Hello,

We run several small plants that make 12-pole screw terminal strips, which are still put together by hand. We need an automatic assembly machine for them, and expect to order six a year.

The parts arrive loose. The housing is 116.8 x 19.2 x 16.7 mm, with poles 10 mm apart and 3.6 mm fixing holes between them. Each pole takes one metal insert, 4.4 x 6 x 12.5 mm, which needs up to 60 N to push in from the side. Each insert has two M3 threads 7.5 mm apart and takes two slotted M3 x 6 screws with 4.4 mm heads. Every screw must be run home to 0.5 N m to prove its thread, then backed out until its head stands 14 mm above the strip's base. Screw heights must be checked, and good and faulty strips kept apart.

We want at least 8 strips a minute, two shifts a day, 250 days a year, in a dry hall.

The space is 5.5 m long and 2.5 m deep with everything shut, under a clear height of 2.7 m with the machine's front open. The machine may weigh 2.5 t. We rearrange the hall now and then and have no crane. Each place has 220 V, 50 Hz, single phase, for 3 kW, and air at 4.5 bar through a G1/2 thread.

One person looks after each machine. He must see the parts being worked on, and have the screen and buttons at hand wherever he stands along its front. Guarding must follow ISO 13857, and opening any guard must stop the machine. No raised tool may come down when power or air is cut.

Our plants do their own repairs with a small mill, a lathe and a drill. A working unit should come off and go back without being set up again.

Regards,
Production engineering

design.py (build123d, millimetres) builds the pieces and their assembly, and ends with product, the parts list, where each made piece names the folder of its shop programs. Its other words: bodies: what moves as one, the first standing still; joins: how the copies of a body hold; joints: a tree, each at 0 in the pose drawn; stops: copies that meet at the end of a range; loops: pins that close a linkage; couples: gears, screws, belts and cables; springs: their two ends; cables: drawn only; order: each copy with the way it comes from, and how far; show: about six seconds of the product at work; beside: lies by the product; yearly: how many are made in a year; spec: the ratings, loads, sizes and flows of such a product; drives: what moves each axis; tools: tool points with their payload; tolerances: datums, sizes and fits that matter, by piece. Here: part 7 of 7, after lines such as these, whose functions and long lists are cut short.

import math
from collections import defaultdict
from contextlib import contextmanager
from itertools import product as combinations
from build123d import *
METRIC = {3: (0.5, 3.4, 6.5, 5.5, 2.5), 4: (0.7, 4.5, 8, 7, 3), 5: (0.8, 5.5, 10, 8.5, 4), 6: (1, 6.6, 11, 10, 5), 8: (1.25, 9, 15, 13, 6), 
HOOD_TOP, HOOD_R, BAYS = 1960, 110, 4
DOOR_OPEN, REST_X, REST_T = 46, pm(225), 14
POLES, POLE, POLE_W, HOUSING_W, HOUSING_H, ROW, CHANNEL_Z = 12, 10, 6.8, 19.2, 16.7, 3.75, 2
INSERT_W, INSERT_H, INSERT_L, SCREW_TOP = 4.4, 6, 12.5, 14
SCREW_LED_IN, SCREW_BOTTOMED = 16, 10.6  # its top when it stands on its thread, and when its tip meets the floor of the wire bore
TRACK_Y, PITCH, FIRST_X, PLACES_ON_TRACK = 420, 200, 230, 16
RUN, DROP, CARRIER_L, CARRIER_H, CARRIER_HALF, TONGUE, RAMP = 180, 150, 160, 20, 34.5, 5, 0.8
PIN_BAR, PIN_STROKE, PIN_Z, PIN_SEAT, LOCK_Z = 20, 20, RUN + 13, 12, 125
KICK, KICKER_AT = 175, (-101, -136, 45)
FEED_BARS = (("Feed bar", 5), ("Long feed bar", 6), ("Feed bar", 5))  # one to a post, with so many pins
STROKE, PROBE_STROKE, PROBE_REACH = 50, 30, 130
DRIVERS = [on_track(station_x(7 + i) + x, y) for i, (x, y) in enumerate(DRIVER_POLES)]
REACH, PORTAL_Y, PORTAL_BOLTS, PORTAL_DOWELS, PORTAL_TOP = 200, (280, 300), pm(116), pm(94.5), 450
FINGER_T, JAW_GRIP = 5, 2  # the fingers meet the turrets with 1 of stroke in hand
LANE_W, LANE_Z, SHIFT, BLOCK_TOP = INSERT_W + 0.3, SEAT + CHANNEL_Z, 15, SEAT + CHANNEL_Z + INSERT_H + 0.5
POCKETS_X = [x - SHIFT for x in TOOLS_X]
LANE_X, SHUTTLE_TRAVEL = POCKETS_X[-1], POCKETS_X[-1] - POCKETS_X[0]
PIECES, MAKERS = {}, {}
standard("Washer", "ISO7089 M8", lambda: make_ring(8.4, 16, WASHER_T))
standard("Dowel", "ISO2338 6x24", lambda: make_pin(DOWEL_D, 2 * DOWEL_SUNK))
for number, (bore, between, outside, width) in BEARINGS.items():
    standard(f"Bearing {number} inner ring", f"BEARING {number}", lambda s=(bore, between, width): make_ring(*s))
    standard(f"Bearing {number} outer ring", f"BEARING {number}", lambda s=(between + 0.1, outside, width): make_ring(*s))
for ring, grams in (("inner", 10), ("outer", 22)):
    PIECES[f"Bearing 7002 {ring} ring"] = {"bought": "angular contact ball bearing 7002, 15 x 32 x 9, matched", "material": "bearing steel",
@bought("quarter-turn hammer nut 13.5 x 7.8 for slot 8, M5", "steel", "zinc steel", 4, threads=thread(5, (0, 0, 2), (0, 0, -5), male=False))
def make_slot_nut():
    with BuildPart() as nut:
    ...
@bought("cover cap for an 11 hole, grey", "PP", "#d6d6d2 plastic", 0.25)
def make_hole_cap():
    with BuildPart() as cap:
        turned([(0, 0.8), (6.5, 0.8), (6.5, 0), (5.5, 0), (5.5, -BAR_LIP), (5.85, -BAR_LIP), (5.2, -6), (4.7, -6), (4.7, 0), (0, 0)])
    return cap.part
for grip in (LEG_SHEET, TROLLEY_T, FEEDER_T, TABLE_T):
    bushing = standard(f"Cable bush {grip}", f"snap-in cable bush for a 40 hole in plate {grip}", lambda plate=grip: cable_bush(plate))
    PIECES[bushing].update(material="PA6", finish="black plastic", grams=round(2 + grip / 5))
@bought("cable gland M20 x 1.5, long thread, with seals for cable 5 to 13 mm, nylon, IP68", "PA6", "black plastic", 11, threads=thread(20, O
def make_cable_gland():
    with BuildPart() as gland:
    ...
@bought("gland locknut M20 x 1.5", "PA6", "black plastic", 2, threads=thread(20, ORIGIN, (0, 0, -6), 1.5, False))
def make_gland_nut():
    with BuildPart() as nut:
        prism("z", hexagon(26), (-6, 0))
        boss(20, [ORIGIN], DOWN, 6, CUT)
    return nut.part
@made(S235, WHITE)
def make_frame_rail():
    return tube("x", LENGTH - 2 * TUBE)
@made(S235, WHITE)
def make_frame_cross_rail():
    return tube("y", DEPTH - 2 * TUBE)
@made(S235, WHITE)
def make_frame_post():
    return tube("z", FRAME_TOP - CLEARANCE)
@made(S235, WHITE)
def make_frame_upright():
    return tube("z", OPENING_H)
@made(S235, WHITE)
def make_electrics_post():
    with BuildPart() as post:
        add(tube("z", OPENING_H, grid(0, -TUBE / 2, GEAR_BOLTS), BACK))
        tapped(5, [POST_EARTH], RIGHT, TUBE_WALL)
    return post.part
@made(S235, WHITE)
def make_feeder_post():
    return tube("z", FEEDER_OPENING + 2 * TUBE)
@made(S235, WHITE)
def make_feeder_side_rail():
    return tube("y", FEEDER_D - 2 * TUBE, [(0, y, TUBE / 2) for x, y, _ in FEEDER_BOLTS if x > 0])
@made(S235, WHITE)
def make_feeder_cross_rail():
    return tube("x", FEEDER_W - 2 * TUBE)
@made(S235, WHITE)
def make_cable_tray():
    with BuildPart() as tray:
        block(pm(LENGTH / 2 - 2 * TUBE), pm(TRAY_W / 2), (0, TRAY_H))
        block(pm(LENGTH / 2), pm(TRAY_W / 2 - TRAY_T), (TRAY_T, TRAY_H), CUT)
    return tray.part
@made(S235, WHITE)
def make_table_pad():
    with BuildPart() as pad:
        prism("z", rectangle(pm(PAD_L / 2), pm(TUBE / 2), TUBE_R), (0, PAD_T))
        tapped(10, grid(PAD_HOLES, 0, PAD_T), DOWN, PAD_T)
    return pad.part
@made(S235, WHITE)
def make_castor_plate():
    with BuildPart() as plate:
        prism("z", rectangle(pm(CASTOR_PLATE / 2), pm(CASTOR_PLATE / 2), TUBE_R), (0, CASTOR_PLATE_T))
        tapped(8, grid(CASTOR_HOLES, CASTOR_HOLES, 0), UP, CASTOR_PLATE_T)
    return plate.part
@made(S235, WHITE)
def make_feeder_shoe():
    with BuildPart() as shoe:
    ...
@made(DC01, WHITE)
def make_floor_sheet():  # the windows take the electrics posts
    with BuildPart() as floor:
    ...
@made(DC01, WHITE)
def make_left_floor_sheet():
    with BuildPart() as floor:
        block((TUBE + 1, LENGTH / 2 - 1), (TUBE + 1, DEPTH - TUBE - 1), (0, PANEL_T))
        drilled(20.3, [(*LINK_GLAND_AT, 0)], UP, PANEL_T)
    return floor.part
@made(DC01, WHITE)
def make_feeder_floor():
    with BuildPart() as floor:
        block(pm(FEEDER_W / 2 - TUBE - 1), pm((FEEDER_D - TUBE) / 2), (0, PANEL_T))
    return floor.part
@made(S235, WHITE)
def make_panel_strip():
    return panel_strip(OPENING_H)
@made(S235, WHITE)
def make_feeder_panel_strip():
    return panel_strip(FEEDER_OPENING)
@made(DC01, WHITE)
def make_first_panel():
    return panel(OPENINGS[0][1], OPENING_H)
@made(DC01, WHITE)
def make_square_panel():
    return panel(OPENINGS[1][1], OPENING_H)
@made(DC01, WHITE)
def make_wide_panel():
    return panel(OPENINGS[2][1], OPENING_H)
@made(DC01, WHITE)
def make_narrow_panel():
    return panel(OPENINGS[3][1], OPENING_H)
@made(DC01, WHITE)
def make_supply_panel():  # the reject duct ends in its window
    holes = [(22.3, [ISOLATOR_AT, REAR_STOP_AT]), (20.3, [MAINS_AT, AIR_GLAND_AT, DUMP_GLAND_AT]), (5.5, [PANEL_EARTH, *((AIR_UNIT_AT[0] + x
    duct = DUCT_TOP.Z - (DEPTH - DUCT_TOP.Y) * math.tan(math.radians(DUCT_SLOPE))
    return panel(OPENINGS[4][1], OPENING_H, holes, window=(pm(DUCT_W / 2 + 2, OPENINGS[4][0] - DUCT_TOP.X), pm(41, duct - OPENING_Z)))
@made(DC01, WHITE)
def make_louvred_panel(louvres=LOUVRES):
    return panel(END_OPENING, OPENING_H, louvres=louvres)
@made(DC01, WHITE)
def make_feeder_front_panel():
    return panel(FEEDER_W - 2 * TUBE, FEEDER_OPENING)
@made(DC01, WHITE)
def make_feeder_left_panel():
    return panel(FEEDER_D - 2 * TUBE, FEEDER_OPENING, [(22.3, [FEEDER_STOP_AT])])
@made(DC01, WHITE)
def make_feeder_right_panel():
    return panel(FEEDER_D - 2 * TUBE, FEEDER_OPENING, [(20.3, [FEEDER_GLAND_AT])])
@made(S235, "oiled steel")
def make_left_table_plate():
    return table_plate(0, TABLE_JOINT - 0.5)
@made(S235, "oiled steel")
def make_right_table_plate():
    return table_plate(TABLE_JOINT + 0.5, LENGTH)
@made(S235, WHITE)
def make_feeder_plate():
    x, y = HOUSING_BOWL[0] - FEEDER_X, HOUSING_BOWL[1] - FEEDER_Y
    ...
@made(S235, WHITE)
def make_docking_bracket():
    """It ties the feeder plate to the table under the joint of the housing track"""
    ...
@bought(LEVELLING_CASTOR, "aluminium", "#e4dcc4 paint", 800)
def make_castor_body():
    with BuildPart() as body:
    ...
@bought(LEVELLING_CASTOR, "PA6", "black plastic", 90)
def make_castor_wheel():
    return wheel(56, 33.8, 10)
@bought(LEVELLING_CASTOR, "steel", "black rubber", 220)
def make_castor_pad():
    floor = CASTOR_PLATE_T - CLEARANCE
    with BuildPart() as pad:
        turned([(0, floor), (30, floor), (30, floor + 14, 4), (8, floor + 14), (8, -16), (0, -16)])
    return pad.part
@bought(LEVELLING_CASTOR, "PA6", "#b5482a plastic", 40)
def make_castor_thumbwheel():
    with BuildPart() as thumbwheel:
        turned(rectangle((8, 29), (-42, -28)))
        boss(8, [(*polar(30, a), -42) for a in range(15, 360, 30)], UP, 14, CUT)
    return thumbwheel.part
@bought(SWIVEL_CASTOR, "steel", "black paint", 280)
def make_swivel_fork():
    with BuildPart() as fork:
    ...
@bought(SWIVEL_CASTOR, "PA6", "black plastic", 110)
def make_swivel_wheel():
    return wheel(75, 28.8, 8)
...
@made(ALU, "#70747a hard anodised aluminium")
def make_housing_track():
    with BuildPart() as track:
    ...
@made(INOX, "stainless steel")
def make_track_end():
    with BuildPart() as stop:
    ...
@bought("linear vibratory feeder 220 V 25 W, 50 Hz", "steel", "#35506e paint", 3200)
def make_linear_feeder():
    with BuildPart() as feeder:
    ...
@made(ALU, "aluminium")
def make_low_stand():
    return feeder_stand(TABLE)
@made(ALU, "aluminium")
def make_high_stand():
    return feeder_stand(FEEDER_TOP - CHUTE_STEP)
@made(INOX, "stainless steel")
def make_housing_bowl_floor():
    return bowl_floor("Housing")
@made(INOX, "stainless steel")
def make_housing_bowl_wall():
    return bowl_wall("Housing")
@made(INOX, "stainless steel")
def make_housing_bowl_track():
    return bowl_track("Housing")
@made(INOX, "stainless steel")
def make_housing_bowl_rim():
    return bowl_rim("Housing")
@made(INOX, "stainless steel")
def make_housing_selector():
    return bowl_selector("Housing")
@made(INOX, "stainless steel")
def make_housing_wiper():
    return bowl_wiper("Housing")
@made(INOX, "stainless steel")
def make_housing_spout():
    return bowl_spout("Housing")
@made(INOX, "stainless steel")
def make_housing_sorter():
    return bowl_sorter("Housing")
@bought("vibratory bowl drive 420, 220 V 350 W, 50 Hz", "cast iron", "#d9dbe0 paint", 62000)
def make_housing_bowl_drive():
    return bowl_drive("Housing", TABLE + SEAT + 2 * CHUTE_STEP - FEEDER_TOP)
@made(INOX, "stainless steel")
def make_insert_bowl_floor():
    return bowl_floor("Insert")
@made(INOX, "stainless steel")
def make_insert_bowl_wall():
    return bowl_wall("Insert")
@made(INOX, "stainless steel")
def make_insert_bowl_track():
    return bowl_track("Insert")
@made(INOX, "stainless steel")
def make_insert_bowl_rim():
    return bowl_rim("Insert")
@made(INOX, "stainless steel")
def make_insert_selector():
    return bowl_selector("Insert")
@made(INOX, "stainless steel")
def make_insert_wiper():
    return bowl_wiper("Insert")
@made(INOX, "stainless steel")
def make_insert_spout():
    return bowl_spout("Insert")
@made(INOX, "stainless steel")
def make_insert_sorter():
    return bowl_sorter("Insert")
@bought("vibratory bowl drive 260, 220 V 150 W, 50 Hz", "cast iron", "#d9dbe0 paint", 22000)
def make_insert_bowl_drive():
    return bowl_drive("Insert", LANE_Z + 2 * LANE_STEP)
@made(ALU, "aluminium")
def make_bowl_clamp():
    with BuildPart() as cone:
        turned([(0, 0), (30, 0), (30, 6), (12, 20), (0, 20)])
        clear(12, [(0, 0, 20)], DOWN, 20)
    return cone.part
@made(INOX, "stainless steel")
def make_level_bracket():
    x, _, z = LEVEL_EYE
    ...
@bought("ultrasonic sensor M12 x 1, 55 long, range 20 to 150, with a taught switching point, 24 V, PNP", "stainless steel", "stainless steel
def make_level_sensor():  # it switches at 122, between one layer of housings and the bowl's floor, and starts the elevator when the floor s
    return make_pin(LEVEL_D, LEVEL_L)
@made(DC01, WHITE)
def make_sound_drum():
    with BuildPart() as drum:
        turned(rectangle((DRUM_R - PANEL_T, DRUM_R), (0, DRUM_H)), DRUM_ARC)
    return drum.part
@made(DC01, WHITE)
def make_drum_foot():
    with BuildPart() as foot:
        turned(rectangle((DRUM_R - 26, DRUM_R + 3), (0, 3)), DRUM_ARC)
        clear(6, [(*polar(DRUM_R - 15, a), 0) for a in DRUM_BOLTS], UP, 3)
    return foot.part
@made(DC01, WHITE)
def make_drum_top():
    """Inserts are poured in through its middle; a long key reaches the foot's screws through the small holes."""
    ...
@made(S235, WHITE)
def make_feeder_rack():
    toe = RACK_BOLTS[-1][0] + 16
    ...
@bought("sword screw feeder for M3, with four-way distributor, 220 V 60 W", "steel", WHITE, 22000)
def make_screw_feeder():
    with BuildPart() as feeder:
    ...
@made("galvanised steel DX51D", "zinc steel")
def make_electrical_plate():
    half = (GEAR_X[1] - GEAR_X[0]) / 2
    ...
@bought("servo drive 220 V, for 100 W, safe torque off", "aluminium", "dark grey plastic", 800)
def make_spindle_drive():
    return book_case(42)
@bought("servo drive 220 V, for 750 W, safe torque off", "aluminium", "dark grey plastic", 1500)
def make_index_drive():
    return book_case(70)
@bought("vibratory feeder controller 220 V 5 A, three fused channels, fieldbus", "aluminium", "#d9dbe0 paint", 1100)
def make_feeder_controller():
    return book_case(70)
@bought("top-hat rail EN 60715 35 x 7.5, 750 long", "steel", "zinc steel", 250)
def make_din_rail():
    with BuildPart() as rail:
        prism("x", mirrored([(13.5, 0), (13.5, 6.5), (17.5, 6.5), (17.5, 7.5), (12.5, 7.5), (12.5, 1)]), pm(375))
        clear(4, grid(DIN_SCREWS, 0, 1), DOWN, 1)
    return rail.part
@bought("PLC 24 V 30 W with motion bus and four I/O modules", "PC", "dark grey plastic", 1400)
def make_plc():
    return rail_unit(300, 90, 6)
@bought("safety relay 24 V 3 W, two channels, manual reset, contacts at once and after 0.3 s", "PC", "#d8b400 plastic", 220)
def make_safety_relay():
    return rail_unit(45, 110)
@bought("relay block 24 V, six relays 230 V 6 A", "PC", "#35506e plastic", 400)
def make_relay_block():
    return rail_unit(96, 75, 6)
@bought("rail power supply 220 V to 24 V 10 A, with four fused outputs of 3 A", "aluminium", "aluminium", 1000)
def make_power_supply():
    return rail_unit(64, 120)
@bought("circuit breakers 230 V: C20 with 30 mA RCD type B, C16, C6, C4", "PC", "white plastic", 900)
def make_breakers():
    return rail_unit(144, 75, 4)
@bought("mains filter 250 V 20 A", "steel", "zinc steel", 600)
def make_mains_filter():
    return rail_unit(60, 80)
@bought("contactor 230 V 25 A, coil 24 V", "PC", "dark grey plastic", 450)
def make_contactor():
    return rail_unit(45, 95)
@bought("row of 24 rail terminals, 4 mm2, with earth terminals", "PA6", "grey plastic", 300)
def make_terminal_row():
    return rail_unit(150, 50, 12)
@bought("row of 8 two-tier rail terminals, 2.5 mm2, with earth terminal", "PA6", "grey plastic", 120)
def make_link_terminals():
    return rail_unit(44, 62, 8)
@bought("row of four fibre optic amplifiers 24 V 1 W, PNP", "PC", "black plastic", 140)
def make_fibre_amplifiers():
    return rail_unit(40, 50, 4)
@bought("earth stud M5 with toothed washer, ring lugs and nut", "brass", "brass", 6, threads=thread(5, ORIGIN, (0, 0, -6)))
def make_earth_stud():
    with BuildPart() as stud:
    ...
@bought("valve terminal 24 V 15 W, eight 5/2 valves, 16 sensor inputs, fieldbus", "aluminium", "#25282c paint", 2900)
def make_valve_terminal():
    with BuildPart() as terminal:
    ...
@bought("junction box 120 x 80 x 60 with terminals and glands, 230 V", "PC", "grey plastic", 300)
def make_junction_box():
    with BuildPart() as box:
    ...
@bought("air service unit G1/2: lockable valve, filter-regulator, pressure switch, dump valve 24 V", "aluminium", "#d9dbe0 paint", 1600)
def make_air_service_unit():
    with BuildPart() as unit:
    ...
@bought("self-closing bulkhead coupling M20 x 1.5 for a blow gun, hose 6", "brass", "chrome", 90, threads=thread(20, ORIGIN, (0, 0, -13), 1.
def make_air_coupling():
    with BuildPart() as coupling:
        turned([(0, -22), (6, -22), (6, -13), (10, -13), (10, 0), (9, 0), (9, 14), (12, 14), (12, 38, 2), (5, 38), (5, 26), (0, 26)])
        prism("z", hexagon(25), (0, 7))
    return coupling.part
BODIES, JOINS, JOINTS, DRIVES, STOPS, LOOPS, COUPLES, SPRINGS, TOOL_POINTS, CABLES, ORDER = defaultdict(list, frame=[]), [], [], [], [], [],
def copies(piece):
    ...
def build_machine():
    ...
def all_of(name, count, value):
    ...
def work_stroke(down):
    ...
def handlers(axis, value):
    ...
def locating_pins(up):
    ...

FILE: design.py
def screws_to(top):
    return all_of("spindle", len(DRIVERS), round(360 * (SCREW_LED_IN - top) / METRIC[3][0]))


SHOW = [
    {"move": {**all_of("door", BAYS, DOOR_OPEN), "elevator belt": 240}, "seconds": 0.9},
    *({"move": {"shuttle": LANE_X - x}, "seconds": 0.15} for x in POCKETS_X[-2::-1]),
    {"move": {"shuttle": SHIFT, **locating_pins(1), **handlers("reach", REACH)}, "seconds": 0.5},
    {"move": {**work_stroke(1), **handlers("hoist", STROKE)}, "seconds": 0.3},
    {"move": {**screws_to(SCREW_BOTTOMED), **all_of("loader jaw", 2, JAW_GRIP)}, "seconds": 0.7},
    {"move": {**screws_to(SCREW_TOP), **all_of("loader jaw", 2, 0)}, "seconds": 0.45},
    {"move": {**work_stroke(0), **handlers("hoist", 0), **locating_pins(0)}, "seconds": 0.3},
    {"move": {"index": POLE, "shuttle": 0, **handlers("reach", 0), "outfeed belt": -200}, "seconds": 0.5},
    {"move": {"shuttle": SHUTTLE_TRAVEL, **locating_pins(1), "right lift": -DROP}, "seconds": 0.4},
    {"move": {"shuttle": SHIFT, "kicker": -KICK}, "seconds": 0.45},
    {"move": {**work_stroke(1), "kicker": 0}, "seconds": 0.45},
    {"move": {**work_stroke(0), **locating_pins(0), "right lift": 0}, "seconds": 0.4},
    {"move": {"index": PITCH, "shuttle": 0}, "seconds": 0.4},
    {"move": {**locating_pins(1), "left lift": -DROP, "return belt": -360, "unloader hoist": STROKE}, "seconds": 0.4},
    {"move": {**all_of("unloader jaw", 2, JAW_GRIP), **all_of("feed pins", len(FEED_BARS), -PIN_STROKE), "left lift": 0}, "seconds": 0.4},
]

if __name__ == "__main__":
    build_machine()
    assembly = Compound(children=[
        *copies("Frame rail"),  # Frame rail
        *copies("Frame post"),  # Frame post
        *copies("Frame cross rail"),  # Frame cross rail
        *copies("Frame upright"),  # Frame upright
        *copies("Electrics post"),  # Electrics post
        *copies("Floor sheet"),  # Floor sheet
        *copies("Left floor sheet"),  # Left floor sheet
        *copies("Cable tray"),  # Cable tray
        *copies("Table pad"),  # Table pad
        *copies("Castor plate"),  # Castor plate
        *copies("Panel strip"),  # Panel strip
        *copies("Cable gland"),  # Cable gland
        *copies("Gland nut"),  # Gland nut
        *copies("Castor body"),  # Castor body
        *copies("Castor wheel"),  # Castor wheel
        *copies("Castor pad"),  # Castor pad
        *copies("Castor thumbwheel"),  # Castor thumbwheel
        *copies("Cap screw M8x14"),  # Cap screw M8x14
        *copies("Electrical plate"),  # Electrical plate
        *copies("Earth stud"),  # Earth stud
        *copies("Spindle drive"),  # Spindle drive
        *copies("Button screw M4x10"),  # Button screw M4x10
        *copies("Index drive"),  # Index drive
        *copies("Feeder controller"),  # Feeder controller
        *copies("Din rail"),  # Din rail
        *copies("Plc"),  # Plc
        *copies("Safety relay"),  # Safety relay
        *copies("Relay block"),  # Relay block
        *copies("Power supply"),  # Power supply
        *copies("Fibre amplifiers"),  # Fibre amplifiers
        *copies("Terminal row"),  # Terminal row
        *copies("Contactor"),  # Contactor
        *copies("Mains filter"),  # Mains filter
        *copies("Breakers"),  # Breakers
        *copies("Link terminals"),  # Link terminals
        *copies("Button screw M5x12"),  # Button screw M5x12
        *copies("Left table plate"),  # Left table plate
        *copies("Right table plate"),  # Right table plate
        *copies("Countersunk screw M10x30"),  # Countersunk screw M10x30
        *copies("Cable bush 20"),  # Cable bush 20
        *copies("Skid strip"),  # Skid strip
        *copies("Return near side"),  # Return near side
        *copies("Return bed"),  # Return bed
        *copies("Dead plate"),  # Dead plate
        *copies("Countersunk screw M5x20"),  # Countersunk screw M5x20
        *copies("Small drive roller"),  # Small drive roller
        *copies("Bearing 6801 inner ring"),  # Bearing 6801 inner ring
        *copies("Bearing 6801 outer ring"),  # Bearing 6801 outer ring
        *copies("Small idler roller"),  # Small idler roller
        *copies("Return belt"),  # Return belt
        *copies("Return far side"),  # Return far side
        *copies("Return motor"),  # Return motor
        *copies("Return motor shaft"),  # Return motor shaft
        *copies("Cap screw M5x80"),  # Cap screw M5x80
        *copies("Roller pin"),  # Roller pin
        *copies("Carrier"),  # Carrier
        *copies("Carrier bush"),  # Carrier bush
        *copies("Locating bush"),  # Locating bush
        *copies("Nest"),  # Nest
        *copies("Nest pin"),  # Nest pin
        *copies("Dowel"),  # Dowel
        *copies("Track riser"),  # Track riser
        *copies("Pin bracket"),  # Pin bracket
        *copies("Cap screw M6x40"),  # Cap screw M6x40
        *copies("Pin cylinder"),  # Pin cylinder
        *copies("Pin ram"),  # Pin ram
        *copies("Cap screw M4x40"),  # Cap screw M4x40
        *copies("Cap screw M6x25"),  # Cap screw M6x25
        *copies("Cap screw M8x30"),  # Cap screw M8x30
        *copies("Locating bar"),  # Locating bar
        *copies("Cap screw M5x25"),  # Cap screw M5x25
        *copies("Locating pin"),  # Locating pin
        *copies("Track rail"),  # Track rail
        *copies("Cap screw M5x20"),  # Cap screw M5x20
        *copies("Lift cylinder"),  # Lift cylinder
        *copies("Lift ram"),  # Lift ram
        *copies("Check valve"),  # Check valve
        *copies("Branch flow control"),  # Branch flow control
        *copies("Thin nut M12x1"),  # Thin nut M12x1
        *copies("Lift hanger"),  # Lift hanger
        *copies("Cap screw M5x55"),  # Cap screw M5x55
        *copies("Cap screw M8x35"),  # Cap screw M8x35
        *copies("Cap screw M8x25"),  # Cap screw M8x25
        *copies("Lift stop bolt"),  # Lift stop bolt
        *copies("Lift cradle"),  # Lift cradle
        *copies("Lift apron"),  # Lift apron
        *copies("Countersunk screw M3x10"),  # Countersunk screw M3x10
        *copies("Cap screw M6x16"),  # Cap screw M6x16
        *copies("Cradle keeper"),  # Cradle keeper
        *copies("Strip housing"),  # Strip housing
        *copies("Strip insert"),  # Strip insert
        *copies("Strip screw"),  # Strip screw
        *copies("End stop"),  # End stop
        *copies("Limit sensor"),  # Limit sensor
        *copies("Thin nut M8x1"),  # Thin nut M8x1
        *copies("Kicker base"),  # Kicker base
        *copies("Kicker cylinder"),  # Kicker cylinder
        *copies("Kicker ram"),  # Kicker ram
        *copies("Kicker finger"),  # Kicker finger
        *copies("Cap screw M4x70"),  # Cap screw M4x70
        *copies("Saddle rail"),  # Saddle rail
        *copies("Cap screw M4x20"),  # Cap screw M4x20
        *copies("Saddle carriage"),  # Saddle carriage
        *copies("Saddle"),  # Saddle
        *copies("Feed post"),  # Feed post
        *copies("Feed cylinder"),  # Feed cylinder
        *copies("Feed ram"),  # Feed ram
        *copies("Feed bar"),  # Feed bar
        *copies("Countersunk screw M6x35"),  # Countersunk screw M6x35
        *copies("Feed pin"),  # Feed pin
        *copies("Long feed bar"),  # Long feed bar
        *copies("Ball screw"),  # Ball screw
        *copies("Ball nut"),  # Ball nut
        *copies("Nut bracket"),  # Nut bracket
        *copies("Fixed pedestal"),  # Fixed pedestal
        *copies("Index buffer"),  # Index buffer
        *copies("Limit plate"),  # Limit plate
        *copies("Bearing 7002 inner ring"),  # Bearing 7002 inner ring
        *copies("Bearing 7002 outer ring"),  # Bearing 7002 outer ring
        *copies("Lock nut"),  # Lock nut
        *copies("Bearing cap"),  # Bearing cap
        *copies("Cap screw M4x16"),  # Cap screw M4x16
        *copies("Coupling"),  # Coupling
        *copies("Bearing 6901 inner ring"),  # Bearing 6901 inner ring
        *copies("Bearing 6901 outer ring"),  # Bearing 6901 outer ring
        *copies("Floating pedestal"),  # Floating pedestal
        *copies("Motor pedestal"),  # Motor pedestal
        *copies("Index motor"),  # Index motor
        *copies("Index rotor"),  # Index rotor
        *copies("Cap screw M6x20"),  # Cap screw M6x20
        *copies("Insert bowl drive"),  # Insert bowl drive
        *copies("Insert bowl wall"),  # Insert bowl wall
        *copies("Insert bowl rim"),  # Insert bowl rim
        *copies("Insert bowl floor"),  # Insert bowl floor
        *copies("Insert bowl track"),  # Insert bowl track
        *copies("Insert selector"),  # Insert selector
        *copies("Insert spout"),  # Insert spout
        *copies("Insert wiper"),  # Insert wiper
        *copies("Insert sorter"),  # Insert sorter
        *copies("Small flow control"),  # Small flow control
        *copies("Fibre sensor"),  # Fibre sensor
        *copies("Thin nut M4"),  # Thin nut M4
        *copies("Bowl clamp"),  # Bowl clamp
        *copies("Cap screw M12x40"),  # Cap screw M12x40
        *copies("Station foot"),  # Station foot
        *copies("Escapement post"),  # Escapement post
        *copies("Escapement"),  # Escapement
        *copies("Shuttle bracket"),  # Shuttle bracket
        *copies("Shuttle cylinder"),  # Shuttle cylinder
        *copies("Shuttle ram"),  # Shuttle ram
        *copies("Shuttle"),  # Shuttle
        *copies("Low stand"),  # Low stand
        *copies("Linear feeder"),  # Linear feeder
        *copies("Lane track"),  # Lane track
        *copies("Lane cover"),  # Lane cover
        *copies("Button screw M3x6"),  # Button screw M3x6
        *copies("Pusher post"),  # Pusher post
        *copies("Pusher bridge"),  # Pusher bridge
        *copies("Washer"),  # Washer
        *copies("Pusher cylinder"),  # Pusher cylinder
        *copies("Pusher ram"),  # Pusher ram
        *copies("Cap screw M6x60"),  # Cap screw M6x60
        *copies("Blade holder"),  # Blade holder
        *copies("Pusher blade"),  # Pusher blade
        *copies("Gib"),  # Gib
        *copies("Blade clamp"),  # Blade clamp
        *copies("Button screw M5x16"),  # Button screw M5x16
        *copies("Drum foot"),  # Drum foot
        *copies("Sound drum"),  # Sound drum
        *copies("Drum top"),  # Drum top
        *copies("Column"),  # Column
        *copies("Small shelf"),  # Small shelf
        *copies("Driver cylinder"),  # Driver cylinder
        *copies("Driver rod"),  # Driver rod
        *copies("Cap screw M5x30"),  # Cap screw M5x30
        *copies("Slide rail"),  # Slide rail
        *copies("Cap screw M3x12"),  # Cap screw M3x12
        *copies("Slide carriage"),  # Slide carriage
        *copies("Slide plate"),  # Slide plate
        *copies("Small arm"),  # Small arm
        *copies("Punch plate"),  # Punch plate
        *copies("Punch"),  # Punch
        *copies("Set screw M4x5"),  # Set screw M4x5
        *copies("Yoke"),  # Yoke
        *copies("Mouthpiece"),  # Mouthpiece
        *copies("Screw jaw"),  # Screw jaw
        *copies("Yoke arm"),  # Yoke arm
        *copies("Motor plate"),  # Motor plate
        *copies("Spindle gearhead"),  # Spindle gearhead
        *copies("Spindle motor"),  # Spindle motor
        *copies("Gearhead shaft"),  # Gearhead shaft
        *copies("Spindle"),  # Spindle
        *copies("Spindle housing"),  # Spindle housing
        *copies("Bit"),  # Bit
        *copies("Bit pin"),  # Bit pin
        *copies("Bit spring"),  # Bit spring
        *copies("Spindle cover"),  # Spindle cover
        *copies("Probe cylinder"),  # Probe cylinder
        *copies("Probe rod"),  # Probe rod
        *copies("Probe plate"),  # Probe plate
        *copies("Height probe"),  # Height probe
        *copies("Thin nut M5x0.5"),  # Thin nut M5x0.5
        *copies("Probe cover"),  # Probe cover
        *copies("Mast foot"),  # Mast foot
        *copies("Cable mast"),  # Cable mast
        *copies("Feeder rack"),  # Feeder rack
        *copies("Screw feeder"),  # Screw feeder
        *copies("Housing track"),  # Housing track
        *copies("Track end"),  # Track end
        *copies("Outfeed side"),  # Outfeed side
        *copies("Outfeed bed"),  # Outfeed bed
        *copies("Wide drive roller"),  # Wide drive roller
        *copies("Wide idler roller"),  # Wide idler roller
        *copies("Outfeed belt"),  # Outfeed belt
        *copies("Outfeed leg"),  # Outfeed leg
        *copies("Button screw M6x10"),  # Button screw M6x10
        *copies("Reject chute"),  # Reject chute
        *copies("Portal"),  # Portal
        *copies("Boom"),  # Boom
        *copies("Boom rail"),  # Boom rail
        *copies("Rodless cylinder"),  # Rodless cylinder
        *copies("Rodless slider"),  # Rodless slider
        *copies("Cross slide"),  # Cross slide
        *copies("Hoist cylinder"),  # Hoist cylinder
        *copies("Hoist ram"),  # Hoist ram
        *copies("Wrist plate"),  # Wrist plate
        *copies("Gripper"),  # Gripper
        *copies("Gripper jaw"),  # Gripper jaw
        *copies("Finger"),  # Finger
        *copies("Front sill"),  # Front sill
        *copies("Band strut"),  # Band strut
        *copies("Cap screw M6x45"),  # Cap screw M6x45
        *copies("Band pane a"),  # Band pane a
        *copies("Glazing pad"),  # Glazing pad
        *copies("Band pane b"),  # Band pane b
        *copies("Band pane c"),  # Band pane c
        *copies("Band pane d"),  # Band pane d
        *copies("Band pane e"),  # Band pane e
        *copies("Waist rail"),  # Waist rail
        *copies("Door post"),  # Door post
        *copies("Rear sill"),  # Rear sill
        *copies("Rear post"),  # Rear post
        *copies("Rear pane"),  # Rear pane
        *copies("Outfeed pane"),  # Outfeed pane
        *copies("Rear rail"),  # Rear rail
        *copies("Left valve wall"),  # Left valve wall
        *copies("Right valve wall"),  # Right valve wall
        *copies("Rear top rail"),  # Rear top rail
        *copies("Valve terminal"),  # Valve terminal
        *copies("Slot nut"),  # Slot nut
        *copies("Door stop"),  # Door stop
        *copies("Door sensor"),  # Door sensor
        *copies("Door magnet"),  # Door magnet
        *copies("Hood cleat"),  # Hood cleat
        *copies("Cap screw M5x14"),  # Cap screw M5x14
        *copies("Middle beam"),  # Middle beam
        *copies("Hinge beam"),  # Hinge beam
        *copies("Roof beam"),  # Roof beam
        *copies("Hood corner"),  # Hood corner
        *copies("Hole cap"),  # Hole cap
        *copies("Roof gusset"),  # Roof gusset
        *copies("End rail"),  # End rail
        *copies("End mullion"),  # End mullion
        *copies("Infeed pane"),  # Infeed pane
        *copies("End pane"),  # End pane
        *copies("Gable pane"),  # Gable pane
        *copies("Left roof beam"),  # Left roof beam
        *copies("Front left post"),  # Front left post
        *copies("Rear left post"),  # Rear left post
        *copies("Coupling pane"),  # Coupling pane
        *copies("Air coupling"),  # Air coupling
        *copies("Right roof beam"),  # Right roof beam
        *copies("Front right post"),  # Front right post
        *copies("Rear right post"),  # Rear right post
        *copies("Gas spring plate"),  # Gas spring plate
        *copies("Left door stile"),  # Left door stile
        *copies("Door rail"),  # Door rail
        *copies("Door pane"),  # Door pane
        *copies("Right door stile"),  # Right door stile
        *copies("Sensor target"),  # Sensor target
        *copies("Door keeper"),  # Door keeper
        *copies("Door handle"),  # Door handle
        *copies("Door cheek"),  # Door cheek
        *copies("Roof stile"),  # Roof stile
        *copies("Hinge rail"),  # Hinge rail
        *copies("Roof pane"),  # Roof pane
        *copies("Curved cover"),  # Curved cover
        *copies("Gas spring lug"),  # Gas spring lug
        *copies("Hinge fixed leaf"),  # Hinge fixed leaf
        *copies("Hinge moving leaf"),  # Hinge moving leaf
        *copies("Countersunk screw M5x16"),  # Countersunk screw M5x16
        *copies("Door rest"),  # Door rest
        *copies("Gas spring stud"),  # Gas spring stud
        *copies("Gas spring rod"),  # Gas spring rod
        *copies("Gas spring tube"),  # Gas spring tube
        *copies("Rear grip stile"),  # Rear grip stile
        *copies("Rear door rail"),  # Rear door rail
        *copies("Rear door pane"),  # Rear door pane
        *copies("Rear hinge stile"),  # Rear hinge stile
        *copies("Gate grip"),  # Gate grip
        *copies("Lid rest"),  # Lid rest
        *copies("Rear cover"),  # Rear cover
        *copies("Outfeed motor"),  # Outfeed motor
        *copies("Outfeed motor shaft"),  # Outfeed motor shaft
        *copies("Outfeed tray"),  # Outfeed tray
        *copies("Round rail"),  # Round rail
        *copies("Chain trough"),  # Chain trough
        *copies("Desk trolley"),  # Desk trolley
        *copies("Desk arm"),  # Desk arm
        *copies("Desk floor"),  # Desk floor
        *copies("Cable bush 6"),  # Cable bush 6
        *copies("Desk bush"),  # Desk bush
        *copies("Cable bush 4"),  # Cable bush 4
        *copies("Desk case"),  # Desk case
        *copies("Desk handle"),  # Desk handle
        *copies("Touch panel"),  # Touch panel
        *copies("Start button"),  # Start button
        *copies("Fixing ring"),  # Fixing ring
        *copies("Stop button"),  # Stop button
        *copies("Reset button"),  # Reset button
        *copies("Selector switch"),  # Selector switch
        *copies("Emergency stop"),  # Emergency stop
        *copies("Desk latch"),  # Desk latch
        *copies("Desk clamp screw"),  # Desk clamp screw
        *copies("Rail buffer"),  # Rail buffer
        *copies("Lamp bracket"),  # Lamp bracket
        *copies("Lamp base"),  # Lamp base
        *copies("Green lens"),  # Green lens
        *copies("Amber lens"),  # Amber lens
        *copies("Red lens"),  # Red lens
        *copies("Duct flange"),  # Duct flange
        *copies("Reject duct"),  # Reject duct
        *copies("First panel"),  # First panel
        *copies("Square panel"),  # Square panel
        *copies("Wide panel"),  # Wide panel
        *copies("Narrow panel"),  # Narrow panel
        *copies("Supply panel"),  # Supply panel
        *copies("Main switch"),  # Main switch
        *copies("Thin nut M5"),  # Thin nut M5
        *copies("Air service unit"),  # Air service unit
        *copies("Louvred panel"),  # Louvred panel
        *copies("Feeder cross rail"),  # Feeder cross rail
        *copies("Feeder post"),  # Feeder post
        *copies("Feeder side rail"),  # Feeder side rail
        *copies("Feeder floor"),  # Feeder floor
        *copies("Feeder shoe"),  # Feeder shoe
        *copies("Feeder panel strip"),  # Feeder panel strip
        *copies("Swivel fork"),  # Swivel fork
        *copies("Swivel wheel"),  # Swivel wheel
        *copies("Levelling foot"),  # Levelling foot
        *copies("Thin nut M16"),  # Thin nut M16
        *copies("Feeder plate"),  # Feeder plate
        *copies("Cable bush 15"),  # Cable bush 15
        *copies("Junction box"),  # Junction box
        *copies("Housing bowl drive"),  # Housing bowl drive
        *copies("Housing bowl wall"),  # Housing bowl wall
        *copies("Housing bowl rim"),  # Housing bowl rim
        *copies("Housing bowl floor"),  # Housing bowl floor
        *copies("Housing bowl track"),  # Housing bowl track
        *copies("Housing selector"),  # Housing selector
        *copies("Housing spout"),  # Housing spout
        *copies("Housing wiper"),  # Housing wiper
        *copies("Housing sorter"),  # Housing sorter
        *copies("High stand"),  # High stand
        *copies("Level bracket"),  # Level bracket
        *copies("Level sensor"),  # Level sensor
        *copies("Elevator side"),  # Elevator side
        *copies("Elevator bed"),  # Elevator bed
        *copies("Elevator belt"),  # Elevator belt
        *copies("Hopper back"),  # Hopper back
        *copies("Hopper cheek"),  # Hopper cheek
        *copies("Elevator leg"),  # Elevator leg
        *copies("Elevator motor"),  # Elevator motor
        *copies("Elevator motor shaft"),  # Elevator motor shaft
        *copies("Gate sill"),  # Gate sill
        *copies("Guard sill"),  # Guard sill
        *copies("Guard rear pane"),  # Guard rear pane
        *copies("Guard rail"),  # Guard rail
        *copies("Guard mullion"),  # Guard mullion
        *copies("Guard side pane"),  # Guard side pane
        *copies("Guard short pane"),  # Guard short pane
        *copies("Gate post"),  # Gate post
        *copies("Corner cube"),  # Corner cube
        *copies("Guard post"),  # Guard post
        *copies("Guard lintel"),  # Guard lintel
        *copies("Guard ridge"),  # Guard ridge
        *copies("Guard outlet pane"),  # Guard outlet pane
        *copies("Gate hinge stile"),  # Gate hinge stile
        *copies("Gate rail"),  # Gate rail
        *copies("Gate pane"),  # Gate pane
        *copies("Gate grip stile"),  # Gate grip stile
        *copies("Lid stile"),  # Lid stile
        *copies("Lid grip rail"),  # Lid grip rail
        *copies("Lid hinge rail"),  # Lid hinge rail
        *copies("Guard roof pane"),  # Guard roof pane
        *copies("Feeder front panel"),  # Feeder front panel
        *copies("Feeder left panel"),  # Feeder left panel
        *copies("Feeder right panel"),  # Feeder right panel
        *copies("Docking bracket"),  # Docking bracket
        *copies("Reject box"),  # Reject box
    ])

product = {
    "name": "Terminal strip assembly machine",
    "yearly": 6,
    "pieces": PIECES,
    "bodies": BODIES,
    "joins": JOINS,
    "joints": JOINTS,
    "drives": DRIVES,
    "stops": STOPS,
    "loops": LOOPS,
    "couples": COUPLES,
    "springs": SPRINGS,
    "tools": TOOL_POINTS,
    # Mains 220 V 16 A: cord 3 x 2.5 (12), gland, main switch, breakers with RCD. Earth (4) to studs on supply panel, frame, table plates, electrical plate and feeder plate; motors are earthed through their cables.
    # Drive rail 220 V 16 A: breaker C16, filter, two contactors in series, terminal row, a lead 3 x 1.5 (6) to each drive and controller.
    #   Spindles 1 to 8 (100 W, 3.3 A peak, no brake): a spindle drive each, power and encoder cable (6). Index (750 W, 14 A peak): index drive, two cables (7).
    #   Insert bowl and lane feeder: controller 1 (6). Housing feeders and bowl: controller 2 (6), on the feeder table through link terminals, link (10) and junction box,
    #   as are the elevator motor, the bowl's level sensor, the gate and lid sensors and the feeder table's emergency stop.
    # Auxiliary rail 220 V 6 A: breaker C6, relay block, to the return, outfeed and elevator motors and both screw feeders (6).
    # Control rail 24 V 10 A: breaker C4, power supply with four outputs of 3 A (3): the first to the relay block and on to the shuttle, the second to the safety relay, the third to the PLC, the fourth to the valves.
    #   The shuttle's and the valves' supplies each pass a contact of the safety relay and have a lead of their own to the PLC (3).
    #   PLC: motion bus (4) through the servo drives and feeder controllers; fieldbus with 24 V (6) through the valve terminals, which take the reed switches (3);
    #   shuttle actuator (24 V 2 A and fieldbus, 6), limit and carrier sensors (3), fibres (2) through their amplifiers (4), height probes (2, gathered in the conduit 16), tower light (6).
    #   Safety relay: door, gate and lid sensors (4), the emergency stops at the rear and on the feeder table (5), and the one in the desk's cable (7), which also serves touch panel and buttons.
    #   At once it has the drives brake, and cuts the relay block's coils (3), the valves' and the shuttle's supply at the PLC (3) and the dump valve (7);
    #   0.3 s later it drops both contactors and reads their mirror contacts (3). Check valves hold the upright axes.
    # Air 4.5 bar: service unit, hose (10) through the valve terminals, two hoses (4) to each cylinder, one to each sorting jet; screws are blown through hoses (7, bore 5).
    "cables": CABLES,
    "tolerances": {"together": [["Saddle", "Nut bracket"]]},
    "beside": ["Reject box-1"],
    "order": ORDER,
    "show": SHOW,
    "spec": {"grams": 2250000, "volts": 220, "watts": 3000},
}
